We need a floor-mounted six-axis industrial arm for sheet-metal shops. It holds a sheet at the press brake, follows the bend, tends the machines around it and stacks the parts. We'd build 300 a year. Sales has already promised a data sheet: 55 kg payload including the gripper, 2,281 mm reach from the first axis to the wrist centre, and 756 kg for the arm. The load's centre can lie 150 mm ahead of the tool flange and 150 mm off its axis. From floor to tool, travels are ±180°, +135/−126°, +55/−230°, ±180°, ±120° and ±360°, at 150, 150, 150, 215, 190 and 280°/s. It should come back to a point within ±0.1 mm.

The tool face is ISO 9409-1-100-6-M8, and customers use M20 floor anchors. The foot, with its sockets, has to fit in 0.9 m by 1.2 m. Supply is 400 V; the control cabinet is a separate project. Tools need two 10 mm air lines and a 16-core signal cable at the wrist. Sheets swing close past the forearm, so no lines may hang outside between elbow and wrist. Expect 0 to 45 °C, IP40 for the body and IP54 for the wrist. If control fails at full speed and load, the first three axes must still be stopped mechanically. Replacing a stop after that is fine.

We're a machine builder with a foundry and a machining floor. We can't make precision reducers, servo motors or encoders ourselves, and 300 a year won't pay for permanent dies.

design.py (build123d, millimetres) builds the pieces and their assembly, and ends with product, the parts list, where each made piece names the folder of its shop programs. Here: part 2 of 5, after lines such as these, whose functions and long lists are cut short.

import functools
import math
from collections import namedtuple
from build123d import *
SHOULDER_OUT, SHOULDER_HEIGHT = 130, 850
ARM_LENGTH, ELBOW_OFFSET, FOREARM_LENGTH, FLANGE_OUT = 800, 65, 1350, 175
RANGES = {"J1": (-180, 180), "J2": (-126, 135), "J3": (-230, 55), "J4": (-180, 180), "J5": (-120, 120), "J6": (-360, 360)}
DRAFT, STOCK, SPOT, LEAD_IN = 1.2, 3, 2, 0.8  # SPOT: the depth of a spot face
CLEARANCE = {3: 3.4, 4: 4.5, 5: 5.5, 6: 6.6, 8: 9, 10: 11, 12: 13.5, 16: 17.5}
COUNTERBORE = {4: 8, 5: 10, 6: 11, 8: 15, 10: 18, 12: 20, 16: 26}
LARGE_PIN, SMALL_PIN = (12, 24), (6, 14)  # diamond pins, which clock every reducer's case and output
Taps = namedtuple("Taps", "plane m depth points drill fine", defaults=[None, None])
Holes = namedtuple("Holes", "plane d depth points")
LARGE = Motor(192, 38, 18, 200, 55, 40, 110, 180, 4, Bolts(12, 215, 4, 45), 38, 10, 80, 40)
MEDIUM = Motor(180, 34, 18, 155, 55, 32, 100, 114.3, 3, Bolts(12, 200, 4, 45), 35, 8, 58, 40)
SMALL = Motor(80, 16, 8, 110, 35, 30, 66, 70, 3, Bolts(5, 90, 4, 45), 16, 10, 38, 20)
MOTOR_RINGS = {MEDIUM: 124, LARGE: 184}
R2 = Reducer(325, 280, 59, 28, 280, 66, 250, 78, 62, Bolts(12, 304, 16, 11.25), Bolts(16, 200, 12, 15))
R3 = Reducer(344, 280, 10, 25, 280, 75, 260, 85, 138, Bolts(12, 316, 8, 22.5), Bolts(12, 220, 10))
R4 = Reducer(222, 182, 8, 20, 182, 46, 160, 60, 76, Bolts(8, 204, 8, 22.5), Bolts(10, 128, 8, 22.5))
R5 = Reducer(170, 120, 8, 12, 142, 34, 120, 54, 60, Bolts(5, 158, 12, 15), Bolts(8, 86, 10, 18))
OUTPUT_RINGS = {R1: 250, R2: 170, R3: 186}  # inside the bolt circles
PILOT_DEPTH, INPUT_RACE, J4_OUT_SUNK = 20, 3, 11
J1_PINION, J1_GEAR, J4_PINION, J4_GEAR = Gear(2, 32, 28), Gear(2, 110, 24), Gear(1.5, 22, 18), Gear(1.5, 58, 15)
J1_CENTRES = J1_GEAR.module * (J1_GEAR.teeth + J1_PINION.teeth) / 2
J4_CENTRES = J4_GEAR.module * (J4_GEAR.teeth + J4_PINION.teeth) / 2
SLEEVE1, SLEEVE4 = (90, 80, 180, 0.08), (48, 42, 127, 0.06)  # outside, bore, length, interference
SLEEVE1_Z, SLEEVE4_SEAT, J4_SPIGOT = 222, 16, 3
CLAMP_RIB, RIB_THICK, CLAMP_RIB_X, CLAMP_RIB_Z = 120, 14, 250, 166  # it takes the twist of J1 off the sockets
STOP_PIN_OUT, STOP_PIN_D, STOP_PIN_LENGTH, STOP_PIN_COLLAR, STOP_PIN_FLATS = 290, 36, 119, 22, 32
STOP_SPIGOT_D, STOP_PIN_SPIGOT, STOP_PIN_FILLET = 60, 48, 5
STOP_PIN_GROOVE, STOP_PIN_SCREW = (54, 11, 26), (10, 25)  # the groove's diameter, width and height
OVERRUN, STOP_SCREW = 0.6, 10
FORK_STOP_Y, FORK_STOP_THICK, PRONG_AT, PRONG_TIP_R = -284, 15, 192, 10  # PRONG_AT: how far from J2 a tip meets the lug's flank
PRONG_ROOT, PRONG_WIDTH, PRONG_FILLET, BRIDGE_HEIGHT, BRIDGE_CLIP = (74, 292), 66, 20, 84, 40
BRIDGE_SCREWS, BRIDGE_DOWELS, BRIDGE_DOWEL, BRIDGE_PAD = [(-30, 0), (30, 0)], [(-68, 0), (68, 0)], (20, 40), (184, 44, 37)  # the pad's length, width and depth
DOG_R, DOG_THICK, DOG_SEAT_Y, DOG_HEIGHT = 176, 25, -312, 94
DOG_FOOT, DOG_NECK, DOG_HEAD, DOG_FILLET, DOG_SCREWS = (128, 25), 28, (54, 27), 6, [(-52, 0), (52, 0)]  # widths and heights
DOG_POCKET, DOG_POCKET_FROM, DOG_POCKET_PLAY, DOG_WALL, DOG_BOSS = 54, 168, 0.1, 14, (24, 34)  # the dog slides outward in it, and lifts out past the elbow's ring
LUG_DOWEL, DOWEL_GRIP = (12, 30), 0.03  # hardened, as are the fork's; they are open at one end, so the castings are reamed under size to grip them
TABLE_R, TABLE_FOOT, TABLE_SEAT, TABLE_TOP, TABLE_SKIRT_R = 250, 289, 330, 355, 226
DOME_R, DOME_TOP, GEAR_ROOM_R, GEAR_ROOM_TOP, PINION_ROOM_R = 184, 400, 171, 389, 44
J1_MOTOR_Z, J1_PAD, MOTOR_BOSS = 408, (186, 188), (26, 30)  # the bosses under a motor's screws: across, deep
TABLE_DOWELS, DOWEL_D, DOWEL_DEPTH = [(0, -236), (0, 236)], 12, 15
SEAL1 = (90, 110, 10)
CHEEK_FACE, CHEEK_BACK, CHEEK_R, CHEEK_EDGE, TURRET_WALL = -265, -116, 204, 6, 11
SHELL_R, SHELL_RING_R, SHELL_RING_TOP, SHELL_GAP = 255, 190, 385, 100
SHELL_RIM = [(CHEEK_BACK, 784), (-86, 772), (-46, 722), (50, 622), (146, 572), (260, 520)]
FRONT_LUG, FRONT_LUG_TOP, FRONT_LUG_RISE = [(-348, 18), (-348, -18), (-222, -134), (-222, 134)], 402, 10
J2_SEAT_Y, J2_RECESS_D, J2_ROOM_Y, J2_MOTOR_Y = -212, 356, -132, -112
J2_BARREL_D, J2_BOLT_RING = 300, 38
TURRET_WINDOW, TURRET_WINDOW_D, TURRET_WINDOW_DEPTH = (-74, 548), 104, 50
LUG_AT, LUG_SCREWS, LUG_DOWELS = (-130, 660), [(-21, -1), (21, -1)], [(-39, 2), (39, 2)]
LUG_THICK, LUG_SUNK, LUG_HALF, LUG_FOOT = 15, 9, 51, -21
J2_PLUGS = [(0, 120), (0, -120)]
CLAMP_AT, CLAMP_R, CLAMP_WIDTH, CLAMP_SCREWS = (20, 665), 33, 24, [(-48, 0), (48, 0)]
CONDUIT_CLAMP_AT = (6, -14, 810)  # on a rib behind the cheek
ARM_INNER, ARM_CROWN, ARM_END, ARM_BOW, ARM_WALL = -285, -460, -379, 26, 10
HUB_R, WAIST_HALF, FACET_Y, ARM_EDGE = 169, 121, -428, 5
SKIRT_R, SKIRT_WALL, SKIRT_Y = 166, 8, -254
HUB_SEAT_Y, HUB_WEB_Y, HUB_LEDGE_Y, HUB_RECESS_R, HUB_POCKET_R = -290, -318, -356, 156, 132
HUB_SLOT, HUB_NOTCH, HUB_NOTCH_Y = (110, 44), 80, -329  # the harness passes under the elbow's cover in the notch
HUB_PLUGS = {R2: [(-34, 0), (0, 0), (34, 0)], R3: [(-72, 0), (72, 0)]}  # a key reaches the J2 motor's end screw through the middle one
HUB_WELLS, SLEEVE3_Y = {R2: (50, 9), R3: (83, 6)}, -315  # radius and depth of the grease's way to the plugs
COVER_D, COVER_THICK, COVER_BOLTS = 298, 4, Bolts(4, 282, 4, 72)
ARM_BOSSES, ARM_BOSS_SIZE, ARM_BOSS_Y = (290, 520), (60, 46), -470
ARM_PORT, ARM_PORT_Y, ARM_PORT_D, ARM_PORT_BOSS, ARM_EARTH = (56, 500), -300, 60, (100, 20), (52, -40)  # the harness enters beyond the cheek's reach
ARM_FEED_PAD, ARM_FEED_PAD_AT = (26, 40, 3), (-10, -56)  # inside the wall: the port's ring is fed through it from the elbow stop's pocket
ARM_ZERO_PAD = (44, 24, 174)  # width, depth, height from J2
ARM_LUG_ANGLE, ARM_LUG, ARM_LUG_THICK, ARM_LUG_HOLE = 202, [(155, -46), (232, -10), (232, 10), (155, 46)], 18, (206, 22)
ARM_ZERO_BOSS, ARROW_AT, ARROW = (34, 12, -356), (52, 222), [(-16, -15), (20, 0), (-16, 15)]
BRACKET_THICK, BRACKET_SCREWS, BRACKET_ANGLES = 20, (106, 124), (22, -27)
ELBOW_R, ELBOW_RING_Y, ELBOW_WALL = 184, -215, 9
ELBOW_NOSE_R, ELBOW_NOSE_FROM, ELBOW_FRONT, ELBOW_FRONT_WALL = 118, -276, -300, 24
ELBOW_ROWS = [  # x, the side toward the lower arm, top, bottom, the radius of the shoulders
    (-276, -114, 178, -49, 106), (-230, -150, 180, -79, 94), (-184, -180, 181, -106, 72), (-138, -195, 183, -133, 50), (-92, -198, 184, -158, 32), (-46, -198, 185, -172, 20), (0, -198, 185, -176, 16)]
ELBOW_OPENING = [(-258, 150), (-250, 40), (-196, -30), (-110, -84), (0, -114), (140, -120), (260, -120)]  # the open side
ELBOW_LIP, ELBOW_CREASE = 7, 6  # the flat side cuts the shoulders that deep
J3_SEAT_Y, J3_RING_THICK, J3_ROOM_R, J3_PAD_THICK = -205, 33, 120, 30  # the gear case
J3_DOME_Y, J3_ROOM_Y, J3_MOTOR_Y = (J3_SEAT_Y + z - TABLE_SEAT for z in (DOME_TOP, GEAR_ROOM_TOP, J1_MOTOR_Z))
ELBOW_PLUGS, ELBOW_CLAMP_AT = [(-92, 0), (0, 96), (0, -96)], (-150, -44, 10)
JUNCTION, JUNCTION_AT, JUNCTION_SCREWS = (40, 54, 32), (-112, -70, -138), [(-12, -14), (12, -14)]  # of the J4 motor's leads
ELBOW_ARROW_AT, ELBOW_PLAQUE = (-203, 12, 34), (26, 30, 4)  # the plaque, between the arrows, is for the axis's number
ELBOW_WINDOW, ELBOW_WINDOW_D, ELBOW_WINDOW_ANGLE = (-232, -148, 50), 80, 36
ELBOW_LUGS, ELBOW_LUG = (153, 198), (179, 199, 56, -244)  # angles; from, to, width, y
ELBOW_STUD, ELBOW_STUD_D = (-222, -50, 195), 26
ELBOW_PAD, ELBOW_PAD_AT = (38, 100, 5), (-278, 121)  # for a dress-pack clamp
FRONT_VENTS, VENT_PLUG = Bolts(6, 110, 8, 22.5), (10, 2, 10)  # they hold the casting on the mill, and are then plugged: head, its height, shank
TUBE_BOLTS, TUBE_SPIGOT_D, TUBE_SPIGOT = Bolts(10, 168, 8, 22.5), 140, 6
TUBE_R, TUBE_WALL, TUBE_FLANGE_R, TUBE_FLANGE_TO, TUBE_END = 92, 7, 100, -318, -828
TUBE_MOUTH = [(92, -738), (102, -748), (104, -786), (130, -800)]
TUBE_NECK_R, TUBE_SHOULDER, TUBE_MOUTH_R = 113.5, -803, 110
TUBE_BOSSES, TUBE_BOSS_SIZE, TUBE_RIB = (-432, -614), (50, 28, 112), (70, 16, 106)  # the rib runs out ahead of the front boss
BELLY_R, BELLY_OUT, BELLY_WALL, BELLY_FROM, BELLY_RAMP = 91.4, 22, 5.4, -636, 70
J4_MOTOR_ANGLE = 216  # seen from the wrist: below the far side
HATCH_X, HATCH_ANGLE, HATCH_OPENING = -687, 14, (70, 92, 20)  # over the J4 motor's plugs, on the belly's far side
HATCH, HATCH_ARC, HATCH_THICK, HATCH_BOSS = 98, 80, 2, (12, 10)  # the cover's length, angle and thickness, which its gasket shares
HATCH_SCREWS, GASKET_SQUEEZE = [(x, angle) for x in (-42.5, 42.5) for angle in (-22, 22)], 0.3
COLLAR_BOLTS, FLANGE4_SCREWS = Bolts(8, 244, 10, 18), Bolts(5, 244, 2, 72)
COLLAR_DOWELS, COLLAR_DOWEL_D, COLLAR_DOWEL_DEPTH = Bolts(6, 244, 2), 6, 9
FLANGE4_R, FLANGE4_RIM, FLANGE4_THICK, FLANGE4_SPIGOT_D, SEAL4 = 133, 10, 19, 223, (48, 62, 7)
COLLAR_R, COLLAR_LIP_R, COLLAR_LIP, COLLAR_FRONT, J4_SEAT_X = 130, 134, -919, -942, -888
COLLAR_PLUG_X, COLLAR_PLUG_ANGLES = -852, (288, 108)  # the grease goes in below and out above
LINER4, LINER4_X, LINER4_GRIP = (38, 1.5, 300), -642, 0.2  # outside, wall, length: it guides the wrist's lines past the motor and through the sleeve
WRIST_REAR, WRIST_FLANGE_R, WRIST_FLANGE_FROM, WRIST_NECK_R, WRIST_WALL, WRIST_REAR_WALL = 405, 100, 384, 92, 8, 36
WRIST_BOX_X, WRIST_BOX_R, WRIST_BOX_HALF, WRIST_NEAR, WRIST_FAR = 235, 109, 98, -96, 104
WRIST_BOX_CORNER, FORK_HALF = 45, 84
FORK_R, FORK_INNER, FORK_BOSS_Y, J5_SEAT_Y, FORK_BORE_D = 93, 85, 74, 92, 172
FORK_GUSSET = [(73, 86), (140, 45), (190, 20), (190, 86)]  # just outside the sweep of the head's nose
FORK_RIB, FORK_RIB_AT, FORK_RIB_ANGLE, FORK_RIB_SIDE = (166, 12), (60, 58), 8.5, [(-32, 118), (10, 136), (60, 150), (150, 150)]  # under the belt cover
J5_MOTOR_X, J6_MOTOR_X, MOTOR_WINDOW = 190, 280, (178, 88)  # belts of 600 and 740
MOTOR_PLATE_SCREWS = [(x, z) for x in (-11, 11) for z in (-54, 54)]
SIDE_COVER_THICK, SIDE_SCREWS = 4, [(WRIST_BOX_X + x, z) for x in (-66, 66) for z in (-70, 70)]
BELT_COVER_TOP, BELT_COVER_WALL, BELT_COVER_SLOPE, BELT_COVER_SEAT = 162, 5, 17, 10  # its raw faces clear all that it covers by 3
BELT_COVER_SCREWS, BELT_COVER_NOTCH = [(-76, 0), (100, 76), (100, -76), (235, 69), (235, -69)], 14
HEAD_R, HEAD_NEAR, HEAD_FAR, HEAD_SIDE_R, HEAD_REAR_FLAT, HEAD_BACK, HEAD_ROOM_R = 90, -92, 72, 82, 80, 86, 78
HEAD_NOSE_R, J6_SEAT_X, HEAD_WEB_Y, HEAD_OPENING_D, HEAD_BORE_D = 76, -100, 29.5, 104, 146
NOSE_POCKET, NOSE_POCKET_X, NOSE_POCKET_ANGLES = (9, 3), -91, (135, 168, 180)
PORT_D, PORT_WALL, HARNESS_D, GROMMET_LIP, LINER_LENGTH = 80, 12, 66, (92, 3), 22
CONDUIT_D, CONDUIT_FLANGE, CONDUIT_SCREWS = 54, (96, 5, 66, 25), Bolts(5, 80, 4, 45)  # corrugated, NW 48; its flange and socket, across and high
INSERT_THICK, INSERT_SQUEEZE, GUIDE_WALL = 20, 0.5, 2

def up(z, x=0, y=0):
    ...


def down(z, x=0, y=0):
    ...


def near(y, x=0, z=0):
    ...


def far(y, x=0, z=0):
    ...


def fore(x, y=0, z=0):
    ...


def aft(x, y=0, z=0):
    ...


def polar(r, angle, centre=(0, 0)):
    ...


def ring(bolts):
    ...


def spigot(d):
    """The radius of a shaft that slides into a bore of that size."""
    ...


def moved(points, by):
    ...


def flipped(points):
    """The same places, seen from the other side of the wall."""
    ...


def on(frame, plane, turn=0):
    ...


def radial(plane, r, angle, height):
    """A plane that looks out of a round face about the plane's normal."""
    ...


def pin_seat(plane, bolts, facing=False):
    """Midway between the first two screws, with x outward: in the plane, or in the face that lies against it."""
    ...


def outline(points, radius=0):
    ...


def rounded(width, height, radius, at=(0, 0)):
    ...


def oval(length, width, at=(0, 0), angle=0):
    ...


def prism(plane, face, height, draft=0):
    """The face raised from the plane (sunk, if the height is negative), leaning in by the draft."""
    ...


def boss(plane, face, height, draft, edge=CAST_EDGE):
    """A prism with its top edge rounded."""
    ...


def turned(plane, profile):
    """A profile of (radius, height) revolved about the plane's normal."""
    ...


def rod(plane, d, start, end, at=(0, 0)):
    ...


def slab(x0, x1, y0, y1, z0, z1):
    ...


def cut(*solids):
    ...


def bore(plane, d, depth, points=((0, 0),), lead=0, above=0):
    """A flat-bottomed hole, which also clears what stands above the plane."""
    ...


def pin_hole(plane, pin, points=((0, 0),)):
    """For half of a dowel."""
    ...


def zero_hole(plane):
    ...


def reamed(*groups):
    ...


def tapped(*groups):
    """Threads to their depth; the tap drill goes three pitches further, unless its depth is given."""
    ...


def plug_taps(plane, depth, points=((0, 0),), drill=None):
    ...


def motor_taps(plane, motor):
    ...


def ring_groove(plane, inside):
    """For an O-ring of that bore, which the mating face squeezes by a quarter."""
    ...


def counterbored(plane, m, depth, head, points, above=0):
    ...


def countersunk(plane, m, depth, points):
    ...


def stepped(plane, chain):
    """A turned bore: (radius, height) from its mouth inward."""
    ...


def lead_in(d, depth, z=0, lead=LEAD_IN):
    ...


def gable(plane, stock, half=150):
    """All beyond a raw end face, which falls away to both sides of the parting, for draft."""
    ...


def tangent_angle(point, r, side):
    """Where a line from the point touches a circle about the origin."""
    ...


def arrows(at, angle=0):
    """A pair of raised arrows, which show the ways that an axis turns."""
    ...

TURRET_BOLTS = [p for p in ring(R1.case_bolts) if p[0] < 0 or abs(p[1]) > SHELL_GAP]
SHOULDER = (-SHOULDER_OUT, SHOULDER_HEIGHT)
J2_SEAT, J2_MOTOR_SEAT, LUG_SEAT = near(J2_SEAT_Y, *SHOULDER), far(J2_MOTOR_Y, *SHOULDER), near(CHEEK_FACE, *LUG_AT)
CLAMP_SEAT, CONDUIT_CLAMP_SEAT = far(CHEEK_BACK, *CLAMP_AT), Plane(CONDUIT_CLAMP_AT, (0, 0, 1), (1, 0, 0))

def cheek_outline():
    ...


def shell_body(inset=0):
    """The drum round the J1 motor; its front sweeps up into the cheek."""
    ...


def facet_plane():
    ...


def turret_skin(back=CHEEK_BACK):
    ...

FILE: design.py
@functools.cache
def turret_casting():
    wall = TURRET_WALL
    with BuildPart() as casting:
        add(turret_skin())
        cut(slab(-280, 400, -300, 300, 300, TABLE_TOP - STOCK))
        with BuildSketch(aft(-350)):
            with BuildLine():
                Spline(*SHELL_RIM)
                Polyline(SHELL_RIM[-1], (SHELL_RIM[-1][0], 800), (CHEEK_BACK, 800), SHELL_RIM[0])
            make_face()
        extrude(amount=650, mode=Mode.SUBTRACT)
        room = prism(near(CHEEK_BACK - wall), Face(cheek_outline().outer_wire().offset_2d(-wall - 5, Kind.INTERSECTION)), CHEEK_BACK - CHEEK_FACE - 2 * wall)
        room = room.cut(rod(J2_SEAT, J2_BARREL_D, -200, 200), rod(J2_SEAT, 2 * CHEEK_R - 20, -J2_BOLT_RING, 200), prism(LUG_SEAT, oval(2 * LUG_HALF + 6, 30), -30),
                        slab(-400, 400, -300, 0, 300, SHELL_RING_TOP), slab(-400, 400, -300, J2_SEAT_Y + J2_BOLT_RING, SHOULDER_HEIGHT - 90, 1100),
                        facet_plane() * slab(-300, 300, -300, 300, -wall, 80), rod(near(CHEEK_FACE, *TURRET_WINDOW), TURRET_WINDOW_D + 2 * wall, -TURRET_WINDOW_DEPTH, 0))
        shell = shell_body(wall)
        cut(*room.solids())
        cut(shell & slab(-350, 300, CHEEK_BACK, 300, SHELL_RING_TOP, 900))
        cut(slab(-190, 120, CHEEK_BACK - 2 * wall, CHEEK_BACK + 1, SHELL_RING_TOP, 620))
        cut(rod(Plane.XY, 2 * SHELL_RING_R, 300, SHELL_RING_TOP + 20), slab(0, 300, -SHELL_GAP, SHELL_GAP, 300, 500))
        add(prism(far(CHEEK_BACK - 1, *SHOULDER), rounded(LARGE.frame + 4, LARGE.frame + 4, 14), J2_MOTOR_Y + STOCK - CHEEK_BACK + 1))
        x, y, z = CONDUIT_CLAMP_AT
        add(prism(far(CHEEK_BACK - 1, x - RIB_THICK / 2, z), rounded(RIB_THICK, CLAMP_RIB, 3), y + CLAMP_WIDTH / 2 - CHEEK_BACK + 1))
        seat, pilot, floor = STOCK, R2.pilot / 2 - STOCK, J2_SEAT_Y - J2_ROOM_Y
        cut(turned(J2_SEAT, [(0, 60), (J2_RECESS_D / 2 + 9, 60), (J2_RECESS_D / 2 + 2, 50), (J2_RECESS_D / 2, seat), (pilot, seat), (pilot - 2, floor + 6), (pilot - 8, floor),
                             (LARGE.pilot / 2 - STOCK, floor), (LARGE.pilot / 2 - STOCK, -120), (0, -120)]))
        add([rod(J2_MOTOR_SEAT, MOTOR_BOSS[0], -MOTOR_BOSS[1], -10, p) for p in ring(LARGE.bolts)])
        bore(near(CHEEK_FACE, *TURRET_WINDOW), TURRET_WINDOW_D, TURRET_WINDOW_DEPTH + 5, lead=4)
    return casting.part


J2_CASE_TAPS = Taps(J2_SEAT, R2.case_bolts.m, 25, ring(R2.case_bolts))
J2_MOTOR_TAPS = motor_taps(J2_MOTOR_SEAT, LARGE)
J2_PLUG_TAPS = plug_taps(far(CHEEK_BACK, *SHOULDER), 20, J2_PLUGS)
LUG_TAPS = Taps(LUG_SEAT, 10, 18, LUG_SCREWS)
CLAMP_TAPS = [Taps(CLAMP_SEAT, 6, TURRET_WALL + 3, CLAMP_SCREWS), Taps(CONDUIT_CLAMP_SEAT, 6, RIB_THICK + 2, CLAMP_SCREWS)]
FOOT_TAPS = Taps(down(TABLE_TOP), 12, 24, TURRET_BOLTS, 33)
STOP_PIN_SEAT, J2_CASE_PIN = down(TABLE_TOP, -STOP_PIN_OUT), pin_seat(J2_SEAT, R2.case_bolts)
LUG_SIDE = 90 + math.degrees(math.atan2(FRONT_LUG[3][1] - FRONT_LUG[0][1], FRONT_LUG[3][0] - FRONT_LUG[0][0]))  # the way that the front lug's far side looks
STOP_SCREW_SEAT = radial(up(TABLE_TOP, -STOP_PIN_OUT), STOP_PIN_GROOVE[0] / 2 + STOP_PIN_SCREW[1], LUG_SIDE, STOP_PIN_GROOVE[2])
STOP_PIN_TAP = Taps(STOP_SCREW_SEAT.offset(2), STOP_PIN_SCREW[0], STOP_PIN_SCREW[1] + 5, [(0, 0)])
TURRET_HOLES = [Holes(down(TABLE_TOP), DOWEL_D, DOWEL_DEPTH + 3, TABLE_DOWELS), pin_hole(J2_CASE_PIN, LARGE_PIN), Holes(LUG_SEAT, LUG_DOWEL[0] - DOWEL_GRIP, LUG_DOWEL[1] - LUG_THICK + 1, LUG_DOWELS)]


def make_turret():
    with BuildPart() as turret:
        add(turret_casting())
        cut(slab(-400, 400, -300, 300, 300, TABLE_TOP), prism(J2_MOTOR_SEAT, rounded(LARGE.frame + 6, LARGE.frame + 6, 14), STOCK))
        bore(J2_SEAT.offset(STOCK), R2.od + 5, STOCK)
        bore(J2_SEAT, R2.pilot, PILOT_DEPTH + 1, lead=LEAD_IN)
        bore(J2_MOTOR_SEAT, LARGE.pilot, J2_MOTOR_Y - J2_ROOM_Y, lead=0.5)
        ring_groove(J2_MOTOR_SEAT, MOTOR_RINGS[LARGE])
        bore(STOP_PIN_SEAT, STOP_SPIGOT_D, STOP_PIN_SPIGOT, lead=LEAD_IN)
        reamed(*TURRET_HOLES)
        tapped(J2_CASE_TAPS, J2_MOTOR_TAPS, J2_PLUG_TAPS, LUG_TAPS, *CLAMP_TAPS, FOOT_TAPS, STOP_PIN_TAP)
    return turret.part


# ================================================================ Lower arm
HUBS, HUB_LANE_Y = ((0, R2), (ARM_LENGTH, R3)), (HUB_NOTCH_Y - GUIDE_WALL + HUB_LEDGE_Y) / 2
FLANK_R = ((ARM_LENGTH / 2) ** 2 + WAIST_HALF**2 - HUB_R**2) / (2 * (HUB_R - WAIST_HALF))


def cover_screws(hub):
    return ring(COVER_BOLTS._replace(start=COVER_BOLTS.start + BRACKET_ANGLES[hub > 0]))


def arm_outline(inset=0):
    r, angle = HUB_R - inset, math.degrees(math.atan2(ARM_LENGTH / 2, FLANK_R + WAIST_HALF))
    elbow = (0, ARM_LENGTH)
    with BuildSketch() as sketch:
        with BuildLine():
            ThreePointArc(polar(r, 180 - angle), (0, -r), polar(r, angle))
            ThreePointArc(polar(r, angle), (WAIST_HALF - inset, ARM_LENGTH / 2), polar(r, -angle, elbow))
            ThreePointArc(polar(r, -angle, elbow), (0, ARM_LENGTH + r), polar(r, 180 + angle, elbow))
            ThreePointArc(polar(r, 180 + angle, elbow), (inset - WAIST_HALF, ARM_LENGTH / 2), polar(r, 180 - angle))
        make_face()
    return sketch.face()


def arm_crown(inset=0):
    """All that lies inside the bowed outer face."""
    ends = -HUB_R - 20, ARM_LENGTH + HUB_R + 20
    with BuildPart() as crown:
        with BuildSketch(aft(-300)):
            with BuildLine():
                ThreePointArc((ARM_END + 5 + inset, ends[0]), (ARM_CROWN + inset, ARM_LENGTH / 2), (ARM_END + 5 + inset, ends[1]))
                Polyline((ARM_END + 5 + inset, ends[1]), (-200, ends[1]), (-200, ends[0]), (ARM_END + 5 + inset, ends[0]))
            make_face()
        extrude(amount=600)
    return crown.part


def arm_hollow_side(inset=0):
    """The bow of the inner face, between the hubs."""
    start, end, y = HUB_R + 4, ARM_LENGTH - HUB_R - 4, ARM_INNER - inset
    with BuildPart() as bow:
        with BuildSketch(aft(-300)):
            with BuildLine():
                ThreePointArc((y, start), (y - ARM_BOW, ARM_LENGTH / 2), (y, end))
                Polyline((y, end), (-200, end), (-200, start), (y, start))
            make_face()
        extrude(amount=600)
    return bow.part


ARM_PORT_SEAT, ARM_EARTH_SEAT = far(ARM_PORT_Y, *ARM_PORT), near(HUB_WEB_Y, ARM_EARTH[0], ARM_LENGTH + ARM_EARTH[1])
LEAN = math.tan(math.radians(DRAFT))


# Where the lugs' middles lie when each axis has passed its limits, and the stops midway between them
SHOULDER_LUG_ANGLES = [270 - limit + side * OVERRUN for side, limit in zip((1, -1), RANGES["J2"])]
ELBOW_LUG_ANGLES = [(lug + limit + side * OVERRUN) % 360 for side, lug, limit in zip((-1, 1), ELBOW_LUGS, RANGES["J3"])]
PRONG_ANGLE, DOG_ANGLE = (SHOULDER_LUG_ANGLES[1] - SHOULDER_LUG_ANGLES[0]) % 360 / 2, (ELBOW_LUG_ANGLES[0] - ELBOW_LUG_ANGLES[1]) / 2
FORK_STOP_TURN, DOG_TURN = SHOULDER_LUG_ANGLES[1] - PRONG_ANGLE - 90, ELBOW_LUG_ANGLES[1] + DOG_ANGLE - 270
BRIDGE_MIDDLE = PRONG_ROOT[1] + BRIDGE_HEIGHT / 2
BRIDGE_SEAT = Plane(on(Location(), near(FORK_STOP_Y), FORK_STOP_TURN) * Location((0, BRIDGE_MIDDLE, 0), (0, 180, 0)))  # y runs toward the elbow
DOG_SEAT = Plane(on(Location(), far(DOG_SEAT_Y, 0, ARM_LENGTH), -DOG_TURN) * Pos(0, DOG_R + DOG_THICK / 2))  # y runs away from J3
DOG_POCKET_DEPTH = ARM_INNER - DOG_SEAT_Y


def dog_pocket(grow=0):
    return rounded(DOG_FOOT[0] + DOG_POCKET_PLAY + 2 * grow, DOG_POCKET + 2 * grow, 7 + grow, (0, DOG_POCKET_FROM + DOG_POCKET / 2 - DOG_R - DOG_THICK / 2))


def bridge_pad():
    return prism(BRIDGE_SEAT.offset(STOCK), oval(*BRIDGE_PAD[:2]), -BRIDGE_PAD[2] - STOCK, -DRAFT)


def arm_facets(inset=0):
    r = FLANK_R + 3 + 1.4 * inset
    return [turned(near(FACET_Y, side * (FLANK_R + WAIST_HALF), ARM_LENGTH / 2).rotated((0, 90, 0)), [(0, -30), (r - 30, -30), (r + 50, 50), (0, 50)]) for side in (1, -1)]

def arm_skirts(inner):
    """They hide the reducers' flanges and screws."""
    rise = SKIRT_Y - ARM_INNER + STOCK
    return [turned(far(ARM_INNER, 0, s), [(inner, 0), (SKIRT_R, 0), (SKIRT_R - 0.8, rise), (inner and inner + 0.8, rise)]) for s, _ in HUBS]


@functools.cache
def lower_arm_skin():
    with BuildPart() as skin:
        add(prism(near(ARM_INNER), arm_outline(), 190, DRAFT) & arm_crown())
        fillet([e for e in skin.edges() if e.bounding_box().max.Y < ARM_INNER - 20], ARM_EDGE)
        cut(*arm_facets())
        add([boss(near(ARM_CROWN + 8), oval(*ARM_BOSS_SIZE, (0, s)), ARM_CROWN + 8 - ARM_BOSS_Y, 8) for s in ARM_BOSSES])
        add([prism(near(-400), arrow, 70) & arm_crown(-2) for arrow in arrows(ARROW_AT)])
        add(prism(near(ARM_INNER, 0, ARM_LENGTH), Rot(Z=ARM_LUG_ANGLE) * outline(ARM_LUG, 5), ARM_LUG_THICK, 3))
        width, depth, height = ARM_ZERO_PAD
        add(prism(near(ARM_INNER), rounded(width, 20, 0, (0, 10 - height - STOCK)), depth, 2))
        add(rod(up(ARM_LENGTH + HUB_R, 0, ARM_ZERO_BOSS[2]), ARM_ZERO_BOSS[0], -10, ARM_ZERO_BOSS[1] - 2))
    return skin.part


@functools.cache
def lower_arm_casting():
    with BuildPart() as casting:
        add(lower_arm_skin())
        room = prism(near(ARM_INNER - ARM_WALL), arm_outline(ARM_WALL), 180, DRAFT) & arm_crown(ARM_WALL)
        room = room.cut(arm_hollow_side(ARM_WALL), *arm_facets(ARM_WALL), *[rod(near(0, 0, s), 2 * HUB_R - 2, 200, 500) for s, _ in HUBS])
        room = room.cut(prism(DOG_SEAT.offset(-DOG_WALL), dog_pocket(DOG_WALL), 60), *[rod(DOG_SEAT, DOG_BOSS[0], -DOG_BOSS[1], 0, p) for p in DOG_SCREWS])
        room = room.cut(prism(ARM_PORT_SEAT.offset(-ARM_PORT_BOSS[1]), rounded(*ARM_FEED_PAD, ARM_FEED_PAD_AT), ARM_PORT_BOSS[1]))
        cut(arm_hollow_side(), *room.solids())
        cut(prism(DOG_SEAT.offset(STOCK), dog_pocket(-STOCK), DOG_POCKET_DEPTH))
        add([*arm_skirts(SKIRT_R - SKIRT_WALL), bridge_pad()])
        ledge = HUB_WEB_Y - HUB_LEDGE_Y + STOCK
        for s, reducer in HUBS:
            cut(turned(near(HUB_WEB_Y, 0, s), [(0, 0), (HUB_POCKET_R - 8, 0), (HUB_POCKET_R - 1, 7), (HUB_POCKET_R, ledge), (HUB_RECESS_R - 2, ledge), (HUB_RECESS_R, 160), (0, 160)]))
            well, depth = HUB_WELLS[reducer]
            cut(turned(far(HUB_SEAT_Y, 0, s), [(0, -depth), (well, -depth), (well + 6, STOCK), (reducer.out / 2 - STOCK, STOCK), (reducer.out / 2 - STOCK, 9), (0, 9)]))
            way = 1 if s == 0 else -1
            cut(prism(up(s + way * 120, 0, FACET_Y + 30), rounded(*HUB_SLOT, 18), way * 70))
        cut(prism(up(ARM_LENGTH - 120, 0, HUB_NOTCH_Y - 30), rounded(HUB_NOTCH, 60, 4), -70), rod(far(0, 0, ARM_LENGTH), SLEEVE1[0] - 2 * STOCK, HUB_WEB_Y, HUB_SEAT_Y))
        add(rod(ARM_PORT_SEAT, ARM_PORT_BOSS[0], -ARM_PORT_BOSS[1], STOCK))
        cut(rod(ARM_PORT_SEAT, ARM_PORT_D, -ARM_PORT_BOSS[1] - 3, 9))
    return casting.part


HUB_PLUG_TAPS = [plug_taps(near(HUB_WEB_Y, 0, s), 24, HUB_PLUGS[reducer]) for s, reducer in HUBS]
ARM_TAPS = [Taps(ARM_EARTH_SEAT, 6, 12, [(0, 0)]), Taps(ARM_PORT_SEAT, CONDUIT_SCREWS.m, 12, ring(CONDUIT_SCREWS)),
            Taps(BRIDGE_SEAT, STOP_SCREW, 23, BRIDGE_SCREWS), Taps(DOG_SEAT, STOP_SCREW, 22.5, DOG_SCREWS, 25)]
COVER_TAPS = [Taps(near(HUB_LEDGE_Y, 0, s), COVER_BOLTS.m, 10, cover_screws(s)) for s, _ in HUBS]
HUB_PINS = [pin_seat(near(HUB_SEAT_Y, 0, s), reducer.out_bolts, True) for s, reducer in HUBS]
ARM_HOLES = [*[pin_hole(seat, LARGE_PIN) for seat in HUB_PINS], zero_hole(down(-ARM_ZERO_PAD[2], 0, ARM_INNER - ARM_ZERO_PAD[1] / 2)),
             zero_hole(up(ARM_LENGTH + HUB_R + ARM_ZERO_BOSS[1] - 2, 0, ARM_ZERO_BOSS[2])), Holes(BRIDGE_SEAT, BRIDGE_DOWEL[0] - DOWEL_GRIP, BRIDGE_DOWEL[1] - FORK_STOP_THICK + 1, BRIDGE_DOWELS)]


def make_lower_arm():
    with BuildPart() as arm:
        add(lower_arm_casting())
        cut(slab(-50, 50, -400, -200, -200, -ARM_ZERO_PAD[2]))
        for s, reducer in HUBS:
            cut(rod(far(SKIRT_Y, 0, s), 2 * HUB_R, 0, 9))
            bore(far(ARM_INNER, 0, s), reducer.out, ARM_INNER - HUB_SEAT_Y, lead=LEAD_IN)
            ring_groove(far(HUB_SEAT_Y, 0, s), OUTPUT_RINGS[reducer])
            bore(near(HUB_LEDGE_Y - STOCK, 0, s), COVER_D + 4, STOCK)
            counterbored(near(HUB_WEB_Y, 0, s), reducer.out_bolts.m, 30, SPOT, ring(reducer.out_bolts), above=9)
        bore(far(HUB_SEAT_Y - HUB_WELLS[R3][1], 0, ARM_LENGTH), SLEEVE1[0], HUB_SEAT_Y - HUB_WELLS[R3][1] - SLEEVE3_Y, lead=LEAD_IN)
        cut(rod(ARM_PORT_SEAT, ARM_PORT_BOSS[0] + 4, 0, 9), prism(BRIDGE_SEAT, oval(BRIDGE_PAD[0] + 2, BRIDGE_PAD[1] + 2), STOCK), prism(DOG_SEAT, dog_pocket(), DOG_POCKET_DEPTH))
        tapped(*HUB_PLUG_TAPS, *COVER_TAPS, *ARM_TAPS)
        reamed(*ARM_HOLES)
        bore(far(ARM_INNER, 0, ARM_LENGTH), ARM_LUG_HOLE[1], ARM_LUG_THICK, [polar(ARM_LUG_HOLE[0], -ARM_LUG_ANGLE)])
    return arm.part


# ================================================================ Elbow housing
J3_SEAT, J3_MOTOR_SEAT, TUBE_SEAT = near(J3_SEAT_Y), far(J3_MOTOR_Y, J1_CENTRES), fore(ELBOW_FRONT, 0, ELBOW_OFFSET)
TUBE_SCREW_SEAT = aft(ELBOW_FRONT + ELBOW_FRONT_WALL - SPOT, 0, ELBOW_OFFSET)
ELBOW_CLAMP_SEAT, JUNCTION_SEAT = Plane(ELBOW_CLAMP_AT, (0, 0, 1), (0, 1, 0)), Plane(JUNCTION_AT, (1, 0, 0), (0, 1, 0))
RIB_BACK, RIB_ACCESS = aft(ELBOW_CLAMP_AT[0] + RIB_THICK / 2, 0, ELBOW_OFFSET), ring(TUBE_BOLTS)[4:5]  # a driver reaches one of the tube's screws through the clamp's rib


def elbow_body(inset=0):
    """It flows from the round nose into the J3 barrel, drafted both ways from y = 0; its side is flat between two creases."""
    back = ELBOW_NOSE_R - 4 - inset
    with BuildPart() as body:
        for x, side, top, bottom, shoulder in ELBOW_ROWS:
            side, top, bottom = side + 1.1 * inset - ELBOW_CREASE, top - inset, bottom + 1.1 * inset
            with BuildSketch(aft(x)) as section:
                add(outline([(0, top), (side, top + side * LEAN), (side, bottom - side * LEAN), (0, bottom), (back, bottom + back * LEAN), (back, top - back * LEAN)]))
                fillet(section.vertices().filter_by(lambda v: abs(v.X) > 1), shoulder - inset)
        loft()
        with BuildSketch(up(-300)):
            with BuildLine():
                flat = [(x, side + 1.1 * inset) for x, side, *_ in ELBOW_ROWS]
                Spline(*flat)
                Polyline(flat[-1], (9, flat[-1][1]), (9, -250), (flat[0][0] - 9, -250), (flat[0][0] - 9, flat[0][1]), flat[0])
            make_face()
        extrude(amount=600, mode=Mode.SUBTRACT)
    return body.part


@functools.cache
def elbow_skin():
    seat = STOCK - J3_SEAT_Y
    with BuildPart() as skin:
        add(elbow_body())
        x, z, out = ELBOW_ARROW_AT
        side = Plane((x, ELBOW_ROWS[2][1] + 11, z), (0, 0, 1), (*polar(1, -90 - ELBOW_WINDOW_ANGLE + 4), 0))
        add([prism(near(-150, x, z), arrow, 60, DRAFT) & side * slab(-99, 99, -99, 99, -20, 2.5) for arrow in [*arrows((out, 0), 90), rounded(*ELBOW_PLAQUE)]])
        add(turned(TUBE_SEAT, [(0, 6), (ELBOW_NOSE_R - 8, 6), (ELBOW_NOSE_R, -2), (ELBOW_NOSE_R, ELBOW_FRONT - ELBOW_NOSE_FROM - 6), (0, ELBOW_FRONT - ELBOW_NOSE_FROM - 6)]))
        add(turned(near(0), [(0, 0), (ELBOW_R + 4, 0), (ELBOW_R - 0.5, -ELBOW_RING_Y - 3), (ELBOW_R - 3, -ELBOW_RING_Y), (ELBOW_R - ELBOW_LIP - 1, -ELBOW_RING_Y), (ELBOW_R - ELBOW_LIP - 2, seat), (0, seat)]))
        add([boss(near(0, J1_CENTRES), rounded(J1_PAD[0] + 6, J1_PAD[1] + 6, 18), J3_PAD_THICK - J3_MOTOR_Y, DRAFT), boss(near(0, J1_CENTRES), oval(2 * PINION_ROOM_R + 20, 2 * PINION_ROOM_R + 18), -J3_SEAT_Y - 1, DRAFT)])
        cut(gable(TUBE_SEAT, STOCK + 1.5))
        start, end, width, y = ELBOW_LUG
        add([prism(near(J3_DOME_Y), Rot(Z=angle) * rounded(end - start, width, 4, ((start + end) / 2, 0)), J3_DOME_Y - y, DRAFT) for angle in ELBOW_LUGS])
        add(prism(far(90, ELBOW_PAD_AT[0], ELBOW_OFFSET), rounded(*ELBOW_PAD), ELBOW_PAD_AT[1] - 90, DRAFT))
        add(rod(up(ELBOW_STUD[2]), ELBOW_STUD_D, -45, 0, ELBOW_STUD[:2]))
    return skin.part


@functools.cache
def elbow_casting():
    ring_y, dome_r, port = J3_SEAT_Y + J3_RING_THICK, J3_ROOM_R + J3_DOME_Y - J3_ROOM_Y, SLEEVE1[0] / 2 + 2
    with BuildPart() as casting:
        add(elbow_skin())
        barrel = turned(far(0), [(0, 9), (ELBOW_R - ELBOW_WALL + 3, 9), (ELBOW_R - ELBOW_WALL, ring_y), (0, ring_y)])
        case = turned(far(0), [(0, J3_SEAT_Y), (ELBOW_R - 2, J3_SEAT_Y), (ELBOW_R - 2, ring_y + 1), (dome_r + 5, ring_y + 1), (dome_r + 1, ring_y + 5), (dome_r, J3_DOME_Y - 6), (dome_r - 6, J3_DOME_Y), (0, J3_DOME_Y)])
        pad = [prism(J3_MOTOR_SEAT.offset(STOCK), rounded(J1_PAD[0] + 8, J1_PAD[1] + 8, 16), -J3_PAD_THICK - STOCK), rod(J3_MOTOR_SEAT, 2 * PINION_ROOM_R + 12, -60, 0)]
        cut(*(elbow_body(ELBOW_WALL) + barrel).cut(case, *pad).solids())
        with BuildSketch(up(-300)):
            with BuildLine():
                Spline(*ELBOW_OPENING)
                Polyline(ELBOW_OPENING[-1], (ELBOW_OPENING[-1][0], ELBOW_OPENING[0][1] + 10), (ELBOW_OPENING[0][0], ELBOW_OPENING[0][1] + 10), ELBOW_OPENING[0])
            make_face()
        extrude(amount=600, mode=Mode.SUBTRACT)
        cut(prism(J3_MOTOR_SEAT.offset(STOCK), motor_pad_room(), 30), turned(far(J3_DOME_Y), [(0, 0), (SEAL1[1] / 2 + 8, 0), (SEAL1[1] / 2 + 11, 15), (0, 15)]))
        pilot, ledge = R3.pilot / 2 - STOCK, J3_SEAT_Y + R3.back + 2
        cut(turned(far(0), [(0, J3_SEAT_Y - 9), (pilot, J3_SEAT_Y - 9), (pilot, ledge), (J3_ROOM_R + 2, ledge + 3), (J3_ROOM_R, J3_ROOM_Y - 6), (J3_ROOM_R - 6, J3_ROOM_Y),
                            (port + 20, J3_ROOM_Y), (port + 14, J3_ROOM_Y - 5), (port, J3_ROOM_Y - 5), (port, J3_MOTOR_Y), (0, J3_MOTOR_Y)]))
        add([rod(J3_MOTOR_SEAT, MOTOR_BOSS[0], -MOTOR_BOSS[1], -10, p) for p in ring(MEDIUM.bolts) if p[0] < 0])
        cut(rod(J3_MOTOR_SEAT, 2 * PINION_ROOM_R - 8, J3_SEAT_Y + R3.back - J3_MOTOR_Y, 9), rod(J3_MOTOR_SEAT, MEDIUM.pilot - 2 * STOCK, -12, 9))
        add(prism(ELBOW_CLAMP_SEAT, oval(CLAMP_RIB, RIB_THICK), ring_y - ELBOW_CLAMP_AT[1]))
        add(prism(JUNCTION_SEAT, oval(JUNCTION[0], RIB_THICK, (0, JUNCTION_SCREWS[0][1])), ring_y - JUNCTION_AT[1]))
        cut(turned(TUBE_SEAT, [(0, 9), (TUBE_SPIGOT_D / 2 - STOCK, 9), (TUBE_SPIGOT_D / 2 - STOCK, PORT_WALL - ELBOW_FRONT_WALL), (PORT_D / 2, PORT_WALL - ELBOW_FRONT_WALL), (PORT_D / 2, -40), (0, -40)]))
        cut(rod(Plane(ELBOW_WINDOW, z_dir=(*polar(1, -90 - ELBOW_WINDOW_ANGLE), 0)), ELBOW_WINDOW_D, -30, 30))
    return casting.part


def motor_pad_room():
    """What is faced for the J3 motor."""
    return rounded(J1_PAD[0] + 14, J1_PAD[1] + 14, 14)


J3_CASE_TAPS = Taps(J3_SEAT, R3.case_bolts.m, 23, ring(R3.case_bolts), 26)
J3_MOTOR_TAPS = motor_taps(J3_MOTOR_SEAT, MEDIUM)
ELBOW_PLUG_TAPS = plug_taps(far(J3_DOME_Y), 14, ELBOW_PLUGS)
ELBOW_TAPS = [Taps(ELBOW_CLAMP_SEAT, 6, 12, CLAMP_SCREWS), Taps(JUNCTION_SEAT, 4, 10, JUNCTION_SCREWS)]
J3_CASE_PIN, TUBE_PIN = pin_seat(J3_SEAT, R3.case_bolts), pin_seat(TUBE_SEAT, TUBE_BOLTS)
ELBOW_HOLES = [pin_hole(J3_CASE_PIN, LARGE_PIN), pin_hole(TUBE_PIN, LARGE_PIN), zero_hole(up(ELBOW_R, 0, J3_SEAT_Y + 8))]


def make_elbow_housing():
    with BuildPart() as housing:
        add(elbow_casting())
        cut(rod(J3_SEAT, R3.od + 4, 0, 9), prism(J3_MOTOR_SEAT, motor_pad_room(), STOCK), rod(TUBE_SEAT, 2 * ELBOW_NOSE_R + 2, 0, 9))
        bore(J3_SEAT, R3.pilot, R3.back + 1, lead=LEAD_IN)
        bore(J3_MOTOR_SEAT, MEDIUM.pilot, 6, lead=LEAD_IN)
        ring_groove(J3_MOTOR_SEAT, MOTOR_RINGS[MEDIUM])
        bore(far(J3_DOME_Y), SEAL1[1], SEAL1[2], lead=LEAD_IN)
        bore(TUBE_SEAT, TUBE_SPIGOT_D, TUBE_SPIGOT + 1, lead=LEAD_IN)
        tapped(J3_CASE_TAPS, J3_MOTOR_TAPS, ELBOW_PLUG_TAPS, *ELBOW_TAPS)
        reamed(*ELBOW_HOLES)
        counterbored(TUBE_SCREW_SEAT, TUBE_BOLTS.m, ELBOW_FRONT_WALL, 0, ring(TUBE_BOLTS), above=10)
        bore(RIB_BACK, COUNTERBORE[TUBE_BOLTS.m], RIB_THICK, RIB_ACCESS)
        bore(TUBE_SEAT, CLEARANCE[FRONT_VENTS.m], ELBOW_FRONT_WALL + 2, ring(FRONT_VENTS))
    return housing.part


# ================================================================ Forearm tube and collar
TUBE_FRONT = fore(TUBE_END)
COLLAR_SCREW_SEAT = aft(TUBE_SHOULDER)
HATCH_AXIS = Plane(on(Location(), aft(HATCH_X, *polar(BELLY_OUT, 180 - J4_MOTOR_ANGLE)), HATCH_ANGLE))  # on the belly's axis, with x through the hatch
HATCH_SEAT, HATCH_R = radial(HATCH_AXIS, BELLY_R, 0, 0), BELLY_R + HATCH_THICK - GASKET_SQUEEZE


def hatch_screw_seats(r):
    return [radial(HATCH_AXIS, r, angle, x) for x, angle in HATCH_SCREWS]


def belly(inset=0):
    """The swelling that holds the J4 motor."""
    with BuildPart() as part:
        for x, out, r in ((BELLY_FROM + BELLY_RAMP, 0, BELLY_R - 2), (BELLY_FROM, BELLY_OUT, BELLY_R), (TUBE_END - inset, BELLY_OUT, BELLY_R)):
            with BuildSketch(aft(x, *polar(out, 180 - J4_MOTOR_ANGLE))):
                Circle(r - inset)
        loft(ruled=True)
    return part.part


@functools.cache
def tube_skin():
    with BuildPart() as skin:
        rear, mouth = ELBOW_FRONT + TUBE_SPIGOT + 6, TUBE_MOUTH[-1][0]
        add(turned(aft(0), [(0, rear), (TUBE_SPIGOT_D / 2 + STOCK, rear), (TUBE_FLANGE_R, ELBOW_FRONT + 2), (TUBE_FLANGE_R, TUBE_FLANGE_TO + 2),
                            (TUBE_FLANGE_R - 3, TUBE_FLANGE_TO), (TUBE_R, TUBE_FLANGE_TO - 4), *TUBE_MOUTH, (mouth, TUBE_END - 6), (0, TUBE_END - 6)]))
        cut(gable(TUBE_FRONT, STOCK + 1.5), gable(aft(ELBOW_FRONT + TUBE_SPIGOT), STOCK + 0.5))
        add(belly())
        length, width, top = TUBE_BOSS_SIZE
        add([boss(up(TUBE_R - 6), oval(length, width, (x, 0)), top - TUBE_R + 6, 3) for x in TUBE_BOSSES])
        length, width, top = TUBE_RIB
        side = outline(moved([(-10, TUBE_R - 3), (-10, top), (-25, top), (-length, TUBE_R - 1), (-length, TUBE_R - 3)], (TUBE_BOSSES[1], 0)))
        add([prism(near(0), side, half, 3) for half in (width / 2, -width / 2)])
    return skin.part


@functools.cache
def tube_casting():
    inner, port = TUBE_R - TUBE_WALL, TUBE_SPIGOT_D / 2 - 8
    with BuildPart() as casting:
        add(tube_skin())
        cut(turned(aft(0), [(0, -280), (port, -280), (port + 8, ELBOW_FRONT - 30), (inner, ELBOW_FRONT - 50), (inner, TUBE_MOUTH[0][1]), (inner + 11, TUBE_MOUTH[1][1] - 4), (inner + 12, TUBE_SHOULDER), (TUBE_MOUTH_R, TUBE_SHOULDER - 11),
                            (TUBE_MOUTH_R, TUBE_END - 9), (0, TUBE_END - 9)]))
        cut(belly(BELLY_WALL))
        add([rod(seat, HATCH_BOSS[0], -HATCH_BOSS[1], -2) for seat in hatch_screw_seats(BELLY_R)])
        cut(prism(HATCH_SEAT.offset(1), rounded(*HATCH_OPENING), -26))
    return casting.part


def tube_rear_profile():
    r = spigot(TUBE_SPIGOT_D)
    return [(50, ELBOW_FRONT + TUBE_SPIGOT), (r - LEAD_IN, ELBOW_FRONT + TUBE_SPIGOT), (r, ELBOW_FRONT + TUBE_SPIGOT - LEAD_IN), (r, ELBOW_FRONT), (TUBE_FLANGE_R + 2, ELBOW_FRONT)]


TUBE_TAPS = Taps(aft(ELBOW_FRONT), TUBE_BOLTS.m, 26, ring(TUBE_BOLTS))
HATCH_TAPS = [Taps(seat, 4, HATCH_BOSS[1] + 1.4, [(0, 0)], HATCH_BOSS[1] + 2.5) for seat in hatch_screw_seats(BELLY_R)]
TUBE_HOLES = [Holes(TUBE_FRONT, COLLAR_DOWEL_D, COLLAR_DOWEL_DEPTH, ring(COLLAR_DOWELS)), pin_hole(pin_seat(fore(ELBOW_FRONT), TUBE_BOLTS, True), LARGE_PIN)]


def make_forearm_tube():
    with BuildPart() as tube:
        add(tube_casting())
        cut(rod(TUBE_FRONT, 300, 0, 9), turned(aft(0), [*tube_rear_profile(), (TUBE_FLANGE_R + 2, -280), (50, -280)]))
        tapped(TUBE_TAPS, *HATCH_TAPS)
        cut(turned(aft(0), [(TUBE_NECK_R, TUBE_SHOULDER), (140, TUBE_SHOULDER), (140, TUBE_MOUTH[1][1]), (TUBE_NECK_R, TUBE_MOUTH[1][1])]))
        bore(COLLAR_SCREW_SEAT, CLEARANCE[COLLAR_BOLTS.m], TUBE_SHOULDER - TUBE_END, ring(COLLAR_BOLTS))
        reamed(*TUBE_HOLES)
    return tube.part


def curved_sheet(r):
    """Rolled to that inside radius about its x axis, and crowned toward +z."""
    with BuildPart() as sheet:
        with BuildSketch(Plane.XZ):
            with Locations((0, r + HATCH_THICK / 2)):
                Rectangle(HATCH, HATCH_THICK)
        revolve(axis=Axis.X, revolution_arc=HATCH_ARC / 2)
        mirror(about=Plane.XZ)
        for x, angle in HATCH_SCREWS:
            bore(radial(aft(0), r + HATCH_THICK + 1, 90 + angle, x), CLEARANCE[4], HATCH_THICK + 2)
    return sheet.part


def make_tube_hatch():
    return curved_sheet(HATCH_R)


def make_hatch_gasket():
    """Cut flat, without a window, and laid round the belly."""
    return curved_sheet(BELLY_R)


def flange4_profile():
    r, port, seal, t = spigot(FLANGE4_SPIGOT_D), SLEEVE4[0] / 2 + 0.5, SEAL4[1] / 2, FLANGE4_THICK
    throat = (LINER4[0] - LINER4_GRIP) / 2
    return [(throat + 0.5, 0), (FLANGE4_R - 1, 0), (FLANGE4_R, 1), (FLANGE4_R, FLANGE4_RIM - 1), (FLANGE4_R - 1, FLANGE4_RIM), (r, FLANGE4_RIM), (r, FLANGE4_RIM + 2.5), (r - 1.6, FLANGE4_RIM + 2.5),
            (r - 1.6, FLANGE4_RIM + 5.3), (r, FLANGE4_RIM + 5.3), (r, t - LEAD_IN), (r - LEAD_IN, t), (seal + 0.5, t), (seal, t - 0.5), (seal, t - SEAL4[2]), (port, t - SEAL4[2]), (port, 8), (throat, 8), (throat, 0.5)]


J4_MOTOR_TAPS = Taps(Plane(polar(J4_CENTRES, J4_MOTOR_ANGLE), polar(1, J4_MOTOR_ANGLE), (0, 0, -1)), SMALL.bolts.m, 10, ring(SMALL.bolts))


def make_j4_motor_flange():
    """z = 0 against the tube; +y is up."""
    with BuildPart() as flange:
        add(turned(Plane.XY, flange4_profile()))
        motor = J4_MOTOR_TAPS.plane
        bore(motor, SMALL.pilot, SMALL.spigot + 0.5, lead=0.5)
        bore(motor, J4_PINION.module * (J4_PINION.teeth + 2) + 3, FLANGE4_THICK)
        tapped(J4_MOTOR_TAPS)
        bore(down(0), CLEARANCE[COLLAR_BOLTS.m], FLANGE4_RIM, ring(COLLAR_BOLTS))
        bore(down(0), CLEARANCE[COLLAR_DOWEL_D], FLANGE4_RIM, ring(COLLAR_DOWELS))
        countersunk(down(0), FLANGE4_SCREWS.m, FLANGE4_RIM, flipped(ring(FLANGE4_SCREWS)))
    return flange.part


def make_j4_liner():
    outside, wall, length = LINER4
    with BuildPart() as liner:
        add(rod(Plane.XY, outside, 0, length))
        bore(down(0), outside - 2 * wall, length)
    return liner.part


COLLAR_REAR = TUBE_END - FLANGE4_RIM
COLLAR_LENGTH, COLLAR_SEAT = COLLAR_REAR - COLLAR_FRONT, COLLAR_REAR - J4_SEAT_X + R4.flange
COLLAR_PORTS = [radial(Plane.XY, COLLAR_R, a, COLLAR_REAR - COLLAR_PLUG_X) for a in COLLAR_PLUG_ANGLES]


def collar_profile():
    r, b, lip, end = FLANGE4_SPIGOT_D / 2, R4.nose / 2, COLLAR_REAR - COLLAR_LIP, COLLAR_LENGTH
    return [(r + 1, 0), (COLLAR_R - 1, 0), (COLLAR_R, 1), (COLLAR_R, lip - 4), (COLLAR_LIP_R, lip), (COLLAR_LIP_R, end - 3), (COLLAR_LIP_R - 3, end), (b + 1, end), (b, end - 1),
            (b, COLLAR_SEAT + 1), (b + 1, COLLAR_SEAT), (r, COLLAR_SEAT), (r, 1)]


COLLAR_TAPS = [Taps(down(0), COLLAR_BOLTS.m, 21, ring(COLLAR_BOLTS)), Taps(down(0), FLANGE4_SCREWS.m, 12, flipped(ring(FLANGE4_SCREWS))),
               Taps(down(COLLAR_SEAT), R4.case_bolts.m, 22, ring(R4.case_bolts)), *[plug_taps(port, 11, drill=21) for port in COLLAR_PORTS]]
J4_CASE_PIN = pin_seat(up(COLLAR_SEAT), R4.case_bolts, True)
COLLAR_HOLES = [Holes(down(0), COLLAR_DOWEL_D, COLLAR_DOWEL_DEPTH + 1, ring(COLLAR_DOWELS)), pin_hole(J4_CASE_PIN, SMALL_PIN), zero_hole(radial(Plane.XY, COLLAR_LIP_R, 90, COLLAR_LENGTH - 12))]


def make_collar():
    """z = 0 against the motor flange; +y is up."""
    with BuildPart() as collar:
        add(turned(Plane.XY, collar_profile()))
        tapped(*COLLAR_TAPS)
        reamed(*COLLAR_HOLES)
    return collar.part


# ================================================================ Wrist body and covers
WRIST_SEAT = aft(WRIST_REAR)

WRIST_PLATE_SCREWS = [p for x in (J5_MOTOR_X, J6_MOTOR_X) for p in moved(MOTOR_PLATE_SCREWS, (x, 0))]


def box_outline(inset=0):
    with BuildSketch() as sketch:
        with Locations((WRIST_BOX_X, 0)):
            Circle(WRIST_BOX_R - inset)
            Rectangle(300, 2 * (WRIST_BOX_HALF - inset), mode=Mode.INTERSECT)
        fillet(sketch.vertices().filter_by(lambda v: abs(v.Y) > 1), WRIST_BOX_CORNER - inset)
    return sketch.face()


def box_taper(inset=0):
    """The box grows lower from its middle to the cheek."""
    half = [(-120, WRIST_BOX_HALF + 1 - inset), (0, WRIST_BOX_HALF + 1 - inset), (WRIST_FAR + STOCK + 1, FORK_HALF - 1 - inset)]
    return prism(aft(100), outline(half + flipped(half)[::-1]), 300)


def fork_outline(inset=0):
    """The cheek: round at J5, and running out into the motor box."""
    r, half, box = FORK_R + 2 - inset, FORK_HALF - inset, WRIST_BOX_R - 1 - inset
    corner = (WRIST_BOX_X + math.sqrt(box**2 - half**2), half)
    angle = tangent_angle(corner, r, 1)
    with BuildSketch() as sketch:
        with BuildLine():
            ThreePointArc(polar(r, angle), (-r, 0), polar(r, -angle))
            Line(polar(r, -angle), (corner[0], -half))
            ThreePointArc((corner[0], -half), (WRIST_BOX_X + box, 0), corner)
            Line(corner, polar(r, angle))
        make_face()
    return sketch.face()


def rib_feet(margin=0):
    length, width = FORK_RIB
    return [oval(length + 2 * margin, width + 2 * margin, (FORK_RIB_AT[0], side * FORK_RIB_AT[1]), -side * FORK_RIB_ANGLE) for side in (1, -1)]


@functools.cache
def wrist_skin(fork_from=FORK_INNER):
    with BuildPart() as skin:
        add([prism(near(0), box_outline(), WRIST_FLANGE_R, DRAFT), prism(far(0), box_outline(), WRIST_FAR + STOCK, DRAFT) & box_taper()])
        cheek = prism(far(0), fork_outline(), WRIST_FAR + STOCK, DRAFT)
        add(cheek & slab(-200, 400, fork_from, 200, -200, 200))
        add((cheek & prism(up(-100), outline(FORK_GUSSET), 200)) - rod(far(0), 2 * HEAD_R + 8, 0, FORK_INNER))
        side = prism(up(-100), outline([(FORK_RIB_SIDE[0][0], WRIST_FAR), *FORK_RIB_SIDE, (FORK_RIB_SIDE[-1][0], WRIST_FAR)]), 200)
        add([side & prism(far(WRIST_FAR + STOCK - 1), foot, 50, DRAFT) for foot in rib_feet()])
        add(rod(far(0), 2 * FORK_R - 2, FORK_BOSS_Y, FORK_INNER + 1))
        add(turned(aft(0), [(0, WRIST_BOX_X), (WRIST_NECK_R - 1, WRIST_BOX_X), (WRIST_NECK_R - 1, WRIST_FLANGE_FROM - 5), (WRIST_FLANGE_R - 3, WRIST_FLANGE_FROM), (WRIST_FLANGE_R, WRIST_FLANGE_FROM + 3),
                            (WRIST_FLANGE_R, WRIST_REAR + 6), (0, WRIST_REAR + 6)]))
        cut(gable(WRIST_SEAT, STOCK + 1))
    return skin.part


@functools.cache
def wrist_casting():
    with BuildPart() as casting:
        add(wrist_skin())
        room = prism(near(FORK_INNER + 3), box_outline(WRIST_WALL + 1), FORK_INNER + 20 - WRIST_NEAR) & box_taper(WRIST_WALL + 1)
        cut(room.cut(*[rod(near(WRIST_NEAR), 20, -14, 30, p) for p in SIDE_SCREWS]))
        cut(rod(aft(0), 2 * (WRIST_NECK_R - WRIST_WALL), WRIST_BOX_X, WRIST_REAR - WRIST_REAR_WALL))
        cut(turned(WRIST_SEAT, [(0, 9), (SLEEVE4[1] / 2, 9), (SLEEVE4[1] / 2, -J4_SPIGOT - SLEEVE4_SEAT - 3), (SLEEVE4[1] - 6, -WRIST_REAR_WALL), (0, -WRIST_REAR_WALL)]))
        cut(prism(far(FORK_INNER, WRIST_BOX_X), rounded(*MOTOR_WINDOW, 8), 40))
        cut(rod(far(0), FORK_BORE_D - 2 * STOCK, 60, J5_SEAT_Y - STOCK), rod(far(0), R5.pilot - 2 * STOCK, 60, WRIST_FAR + STOCK))
    return casting.part


WRIST_NEAR_TAPS = [Taps(near(J5_SEAT_Y), R5.case_bolts.m, 17, ring(R5.case_bolts)), Taps(near(WRIST_NEAR), 4, 8, SIDE_SCREWS)]
WRIST_FAR_TAPS = Taps(far(WRIST_FAR), 5, 14, WRIST_PLATE_SCREWS + BELT_COVER_SCREWS, 22)
WRIST_REAR_BORE = lead_in(R4.out, J4_SPIGOT) + lead_in(SLEEVE4[0], SLEEVE4_SEAT, -J4_SPIGOT)
WRIST_REAR_TAPS = Taps(WRIST_SEAT, R4.out_bolts.m, J4_SPIGOT + 25.5, ring(R4.out_bolts), J4_SPIGOT + 28)
J4_OUT_PIN, J5_CASE_PIN = pin_seat(fore(WRIST_REAR - J4_SPIGOT), R4.out_bolts, True), pin_seat(near(J5_SEAT_Y), R5.case_bolts)
WRIST_HOLES = [pin_hole(J4_OUT_PIN, SMALL_PIN), pin_hole(J5_CASE_PIN, SMALL_PIN), zero_hole(up(WRIST_FLANGE_R, WRIST_REAR - 9)), zero_hole(up(FORK_R + 0.2, 0, (J5_SEAT_Y + WRIST_FAR) / 2))]


def make_wrist_body():
    with BuildPart() as wrist:
        add(wrist_casting())
        cut(slab(-200, 400, WRIST_FAR, 120, -120, 120).cut(*[prism(far(WRIST_FAR), foot, 20) for foot in rib_feet(0.6)]), slab(100, 360, -110, WRIST_NEAR, -120, 120), rod(WRIST_SEAT, 220, 0, 9))
        bore(near(FORK_BOSS_Y), FORK_BORE_D, J5_SEAT_Y - FORK_BOSS_Y)
        bore(near(J5_SEAT_Y), R5.pilot, WRIST_FAR - J5_SEAT_Y, lead=LEAD_IN)
        stepped(WRIST_SEAT, WRIST_REAR_BORE)
        tapped(*WRIST_NEAR_TAPS, WRIST_FAR_TAPS, WRIST_REAR_TAPS)
        reamed(*WRIST_HOLES)
    return wrist.part


def cover_notches(width, floor):
    """One at each screw, open to the outside and wider toward the top."""
    ways = [180 if z == 0 else math.copysign(90, z) for _, z in BELT_COVER_SCREWS]
    return [prism(far(WRIST_FAR + floor), oval(40 + width, width, polar(20, way, p), way), 70, -2) for p, way in zip(BELT_COVER_SCREWS, ways)]


@functools.cache
def belt_cover_skin():
    with BuildPart() as skin:
        add(prism(far(WRIST_FAR), fork_outline(2.2), BELT_COVER_TOP - WRIST_FAR, BELT_COVER_SLOPE))
        fillet(skin.faces().sort_by(Axis.Y)[-1].edges(), 6)
        add(prism(far(WRIST_FAR - 2), fork_outline(2.2), 2))
        cut(*cover_notches(BELT_COVER_NOTCH, BELT_COVER_SEAT + 1.5))
    return skin.part


@functools.cache
def belt_cover_casting():
    with BuildPart() as casting:
        add(belt_cover_skin())
        room = prism(far(WRIST_FAR - 3), fork_outline(BELT_COVER_WALL + 1.5), BELT_COVER_TOP - BELT_COVER_WALL - WRIST_FAR + 3, BELT_COVER_SLOPE)
        cut(room.cut(*cover_notches(BELT_COVER_NOTCH + 8, -4)))
    return casting.part


def make_belt_cover():
    with BuildPart() as cover:
        add(belt_cover_casting())
        cut(slab(-200, 400, 90, WRIST_FAR, -120, 120))
        counterbored(far(WRIST_FAR + BELT_COVER_SEAT), 5, BELT_COVER_SEAT, 0, BELT_COVER_SCREWS, above=3)
    return cover.part


# ================================================================ Head
J5_OUT_Y = J5_SEAT_Y - R5.face
J6_SEAT = fore(J6_SEAT_X)
NOSE_POCKETS = [Plane((NOSE_POCKET_X, *polar(HEAD_NOSE_R, a)), (1, 0, 0), (0, *polar(1, a))) for a in NOSE_POCKET_ANGLES]
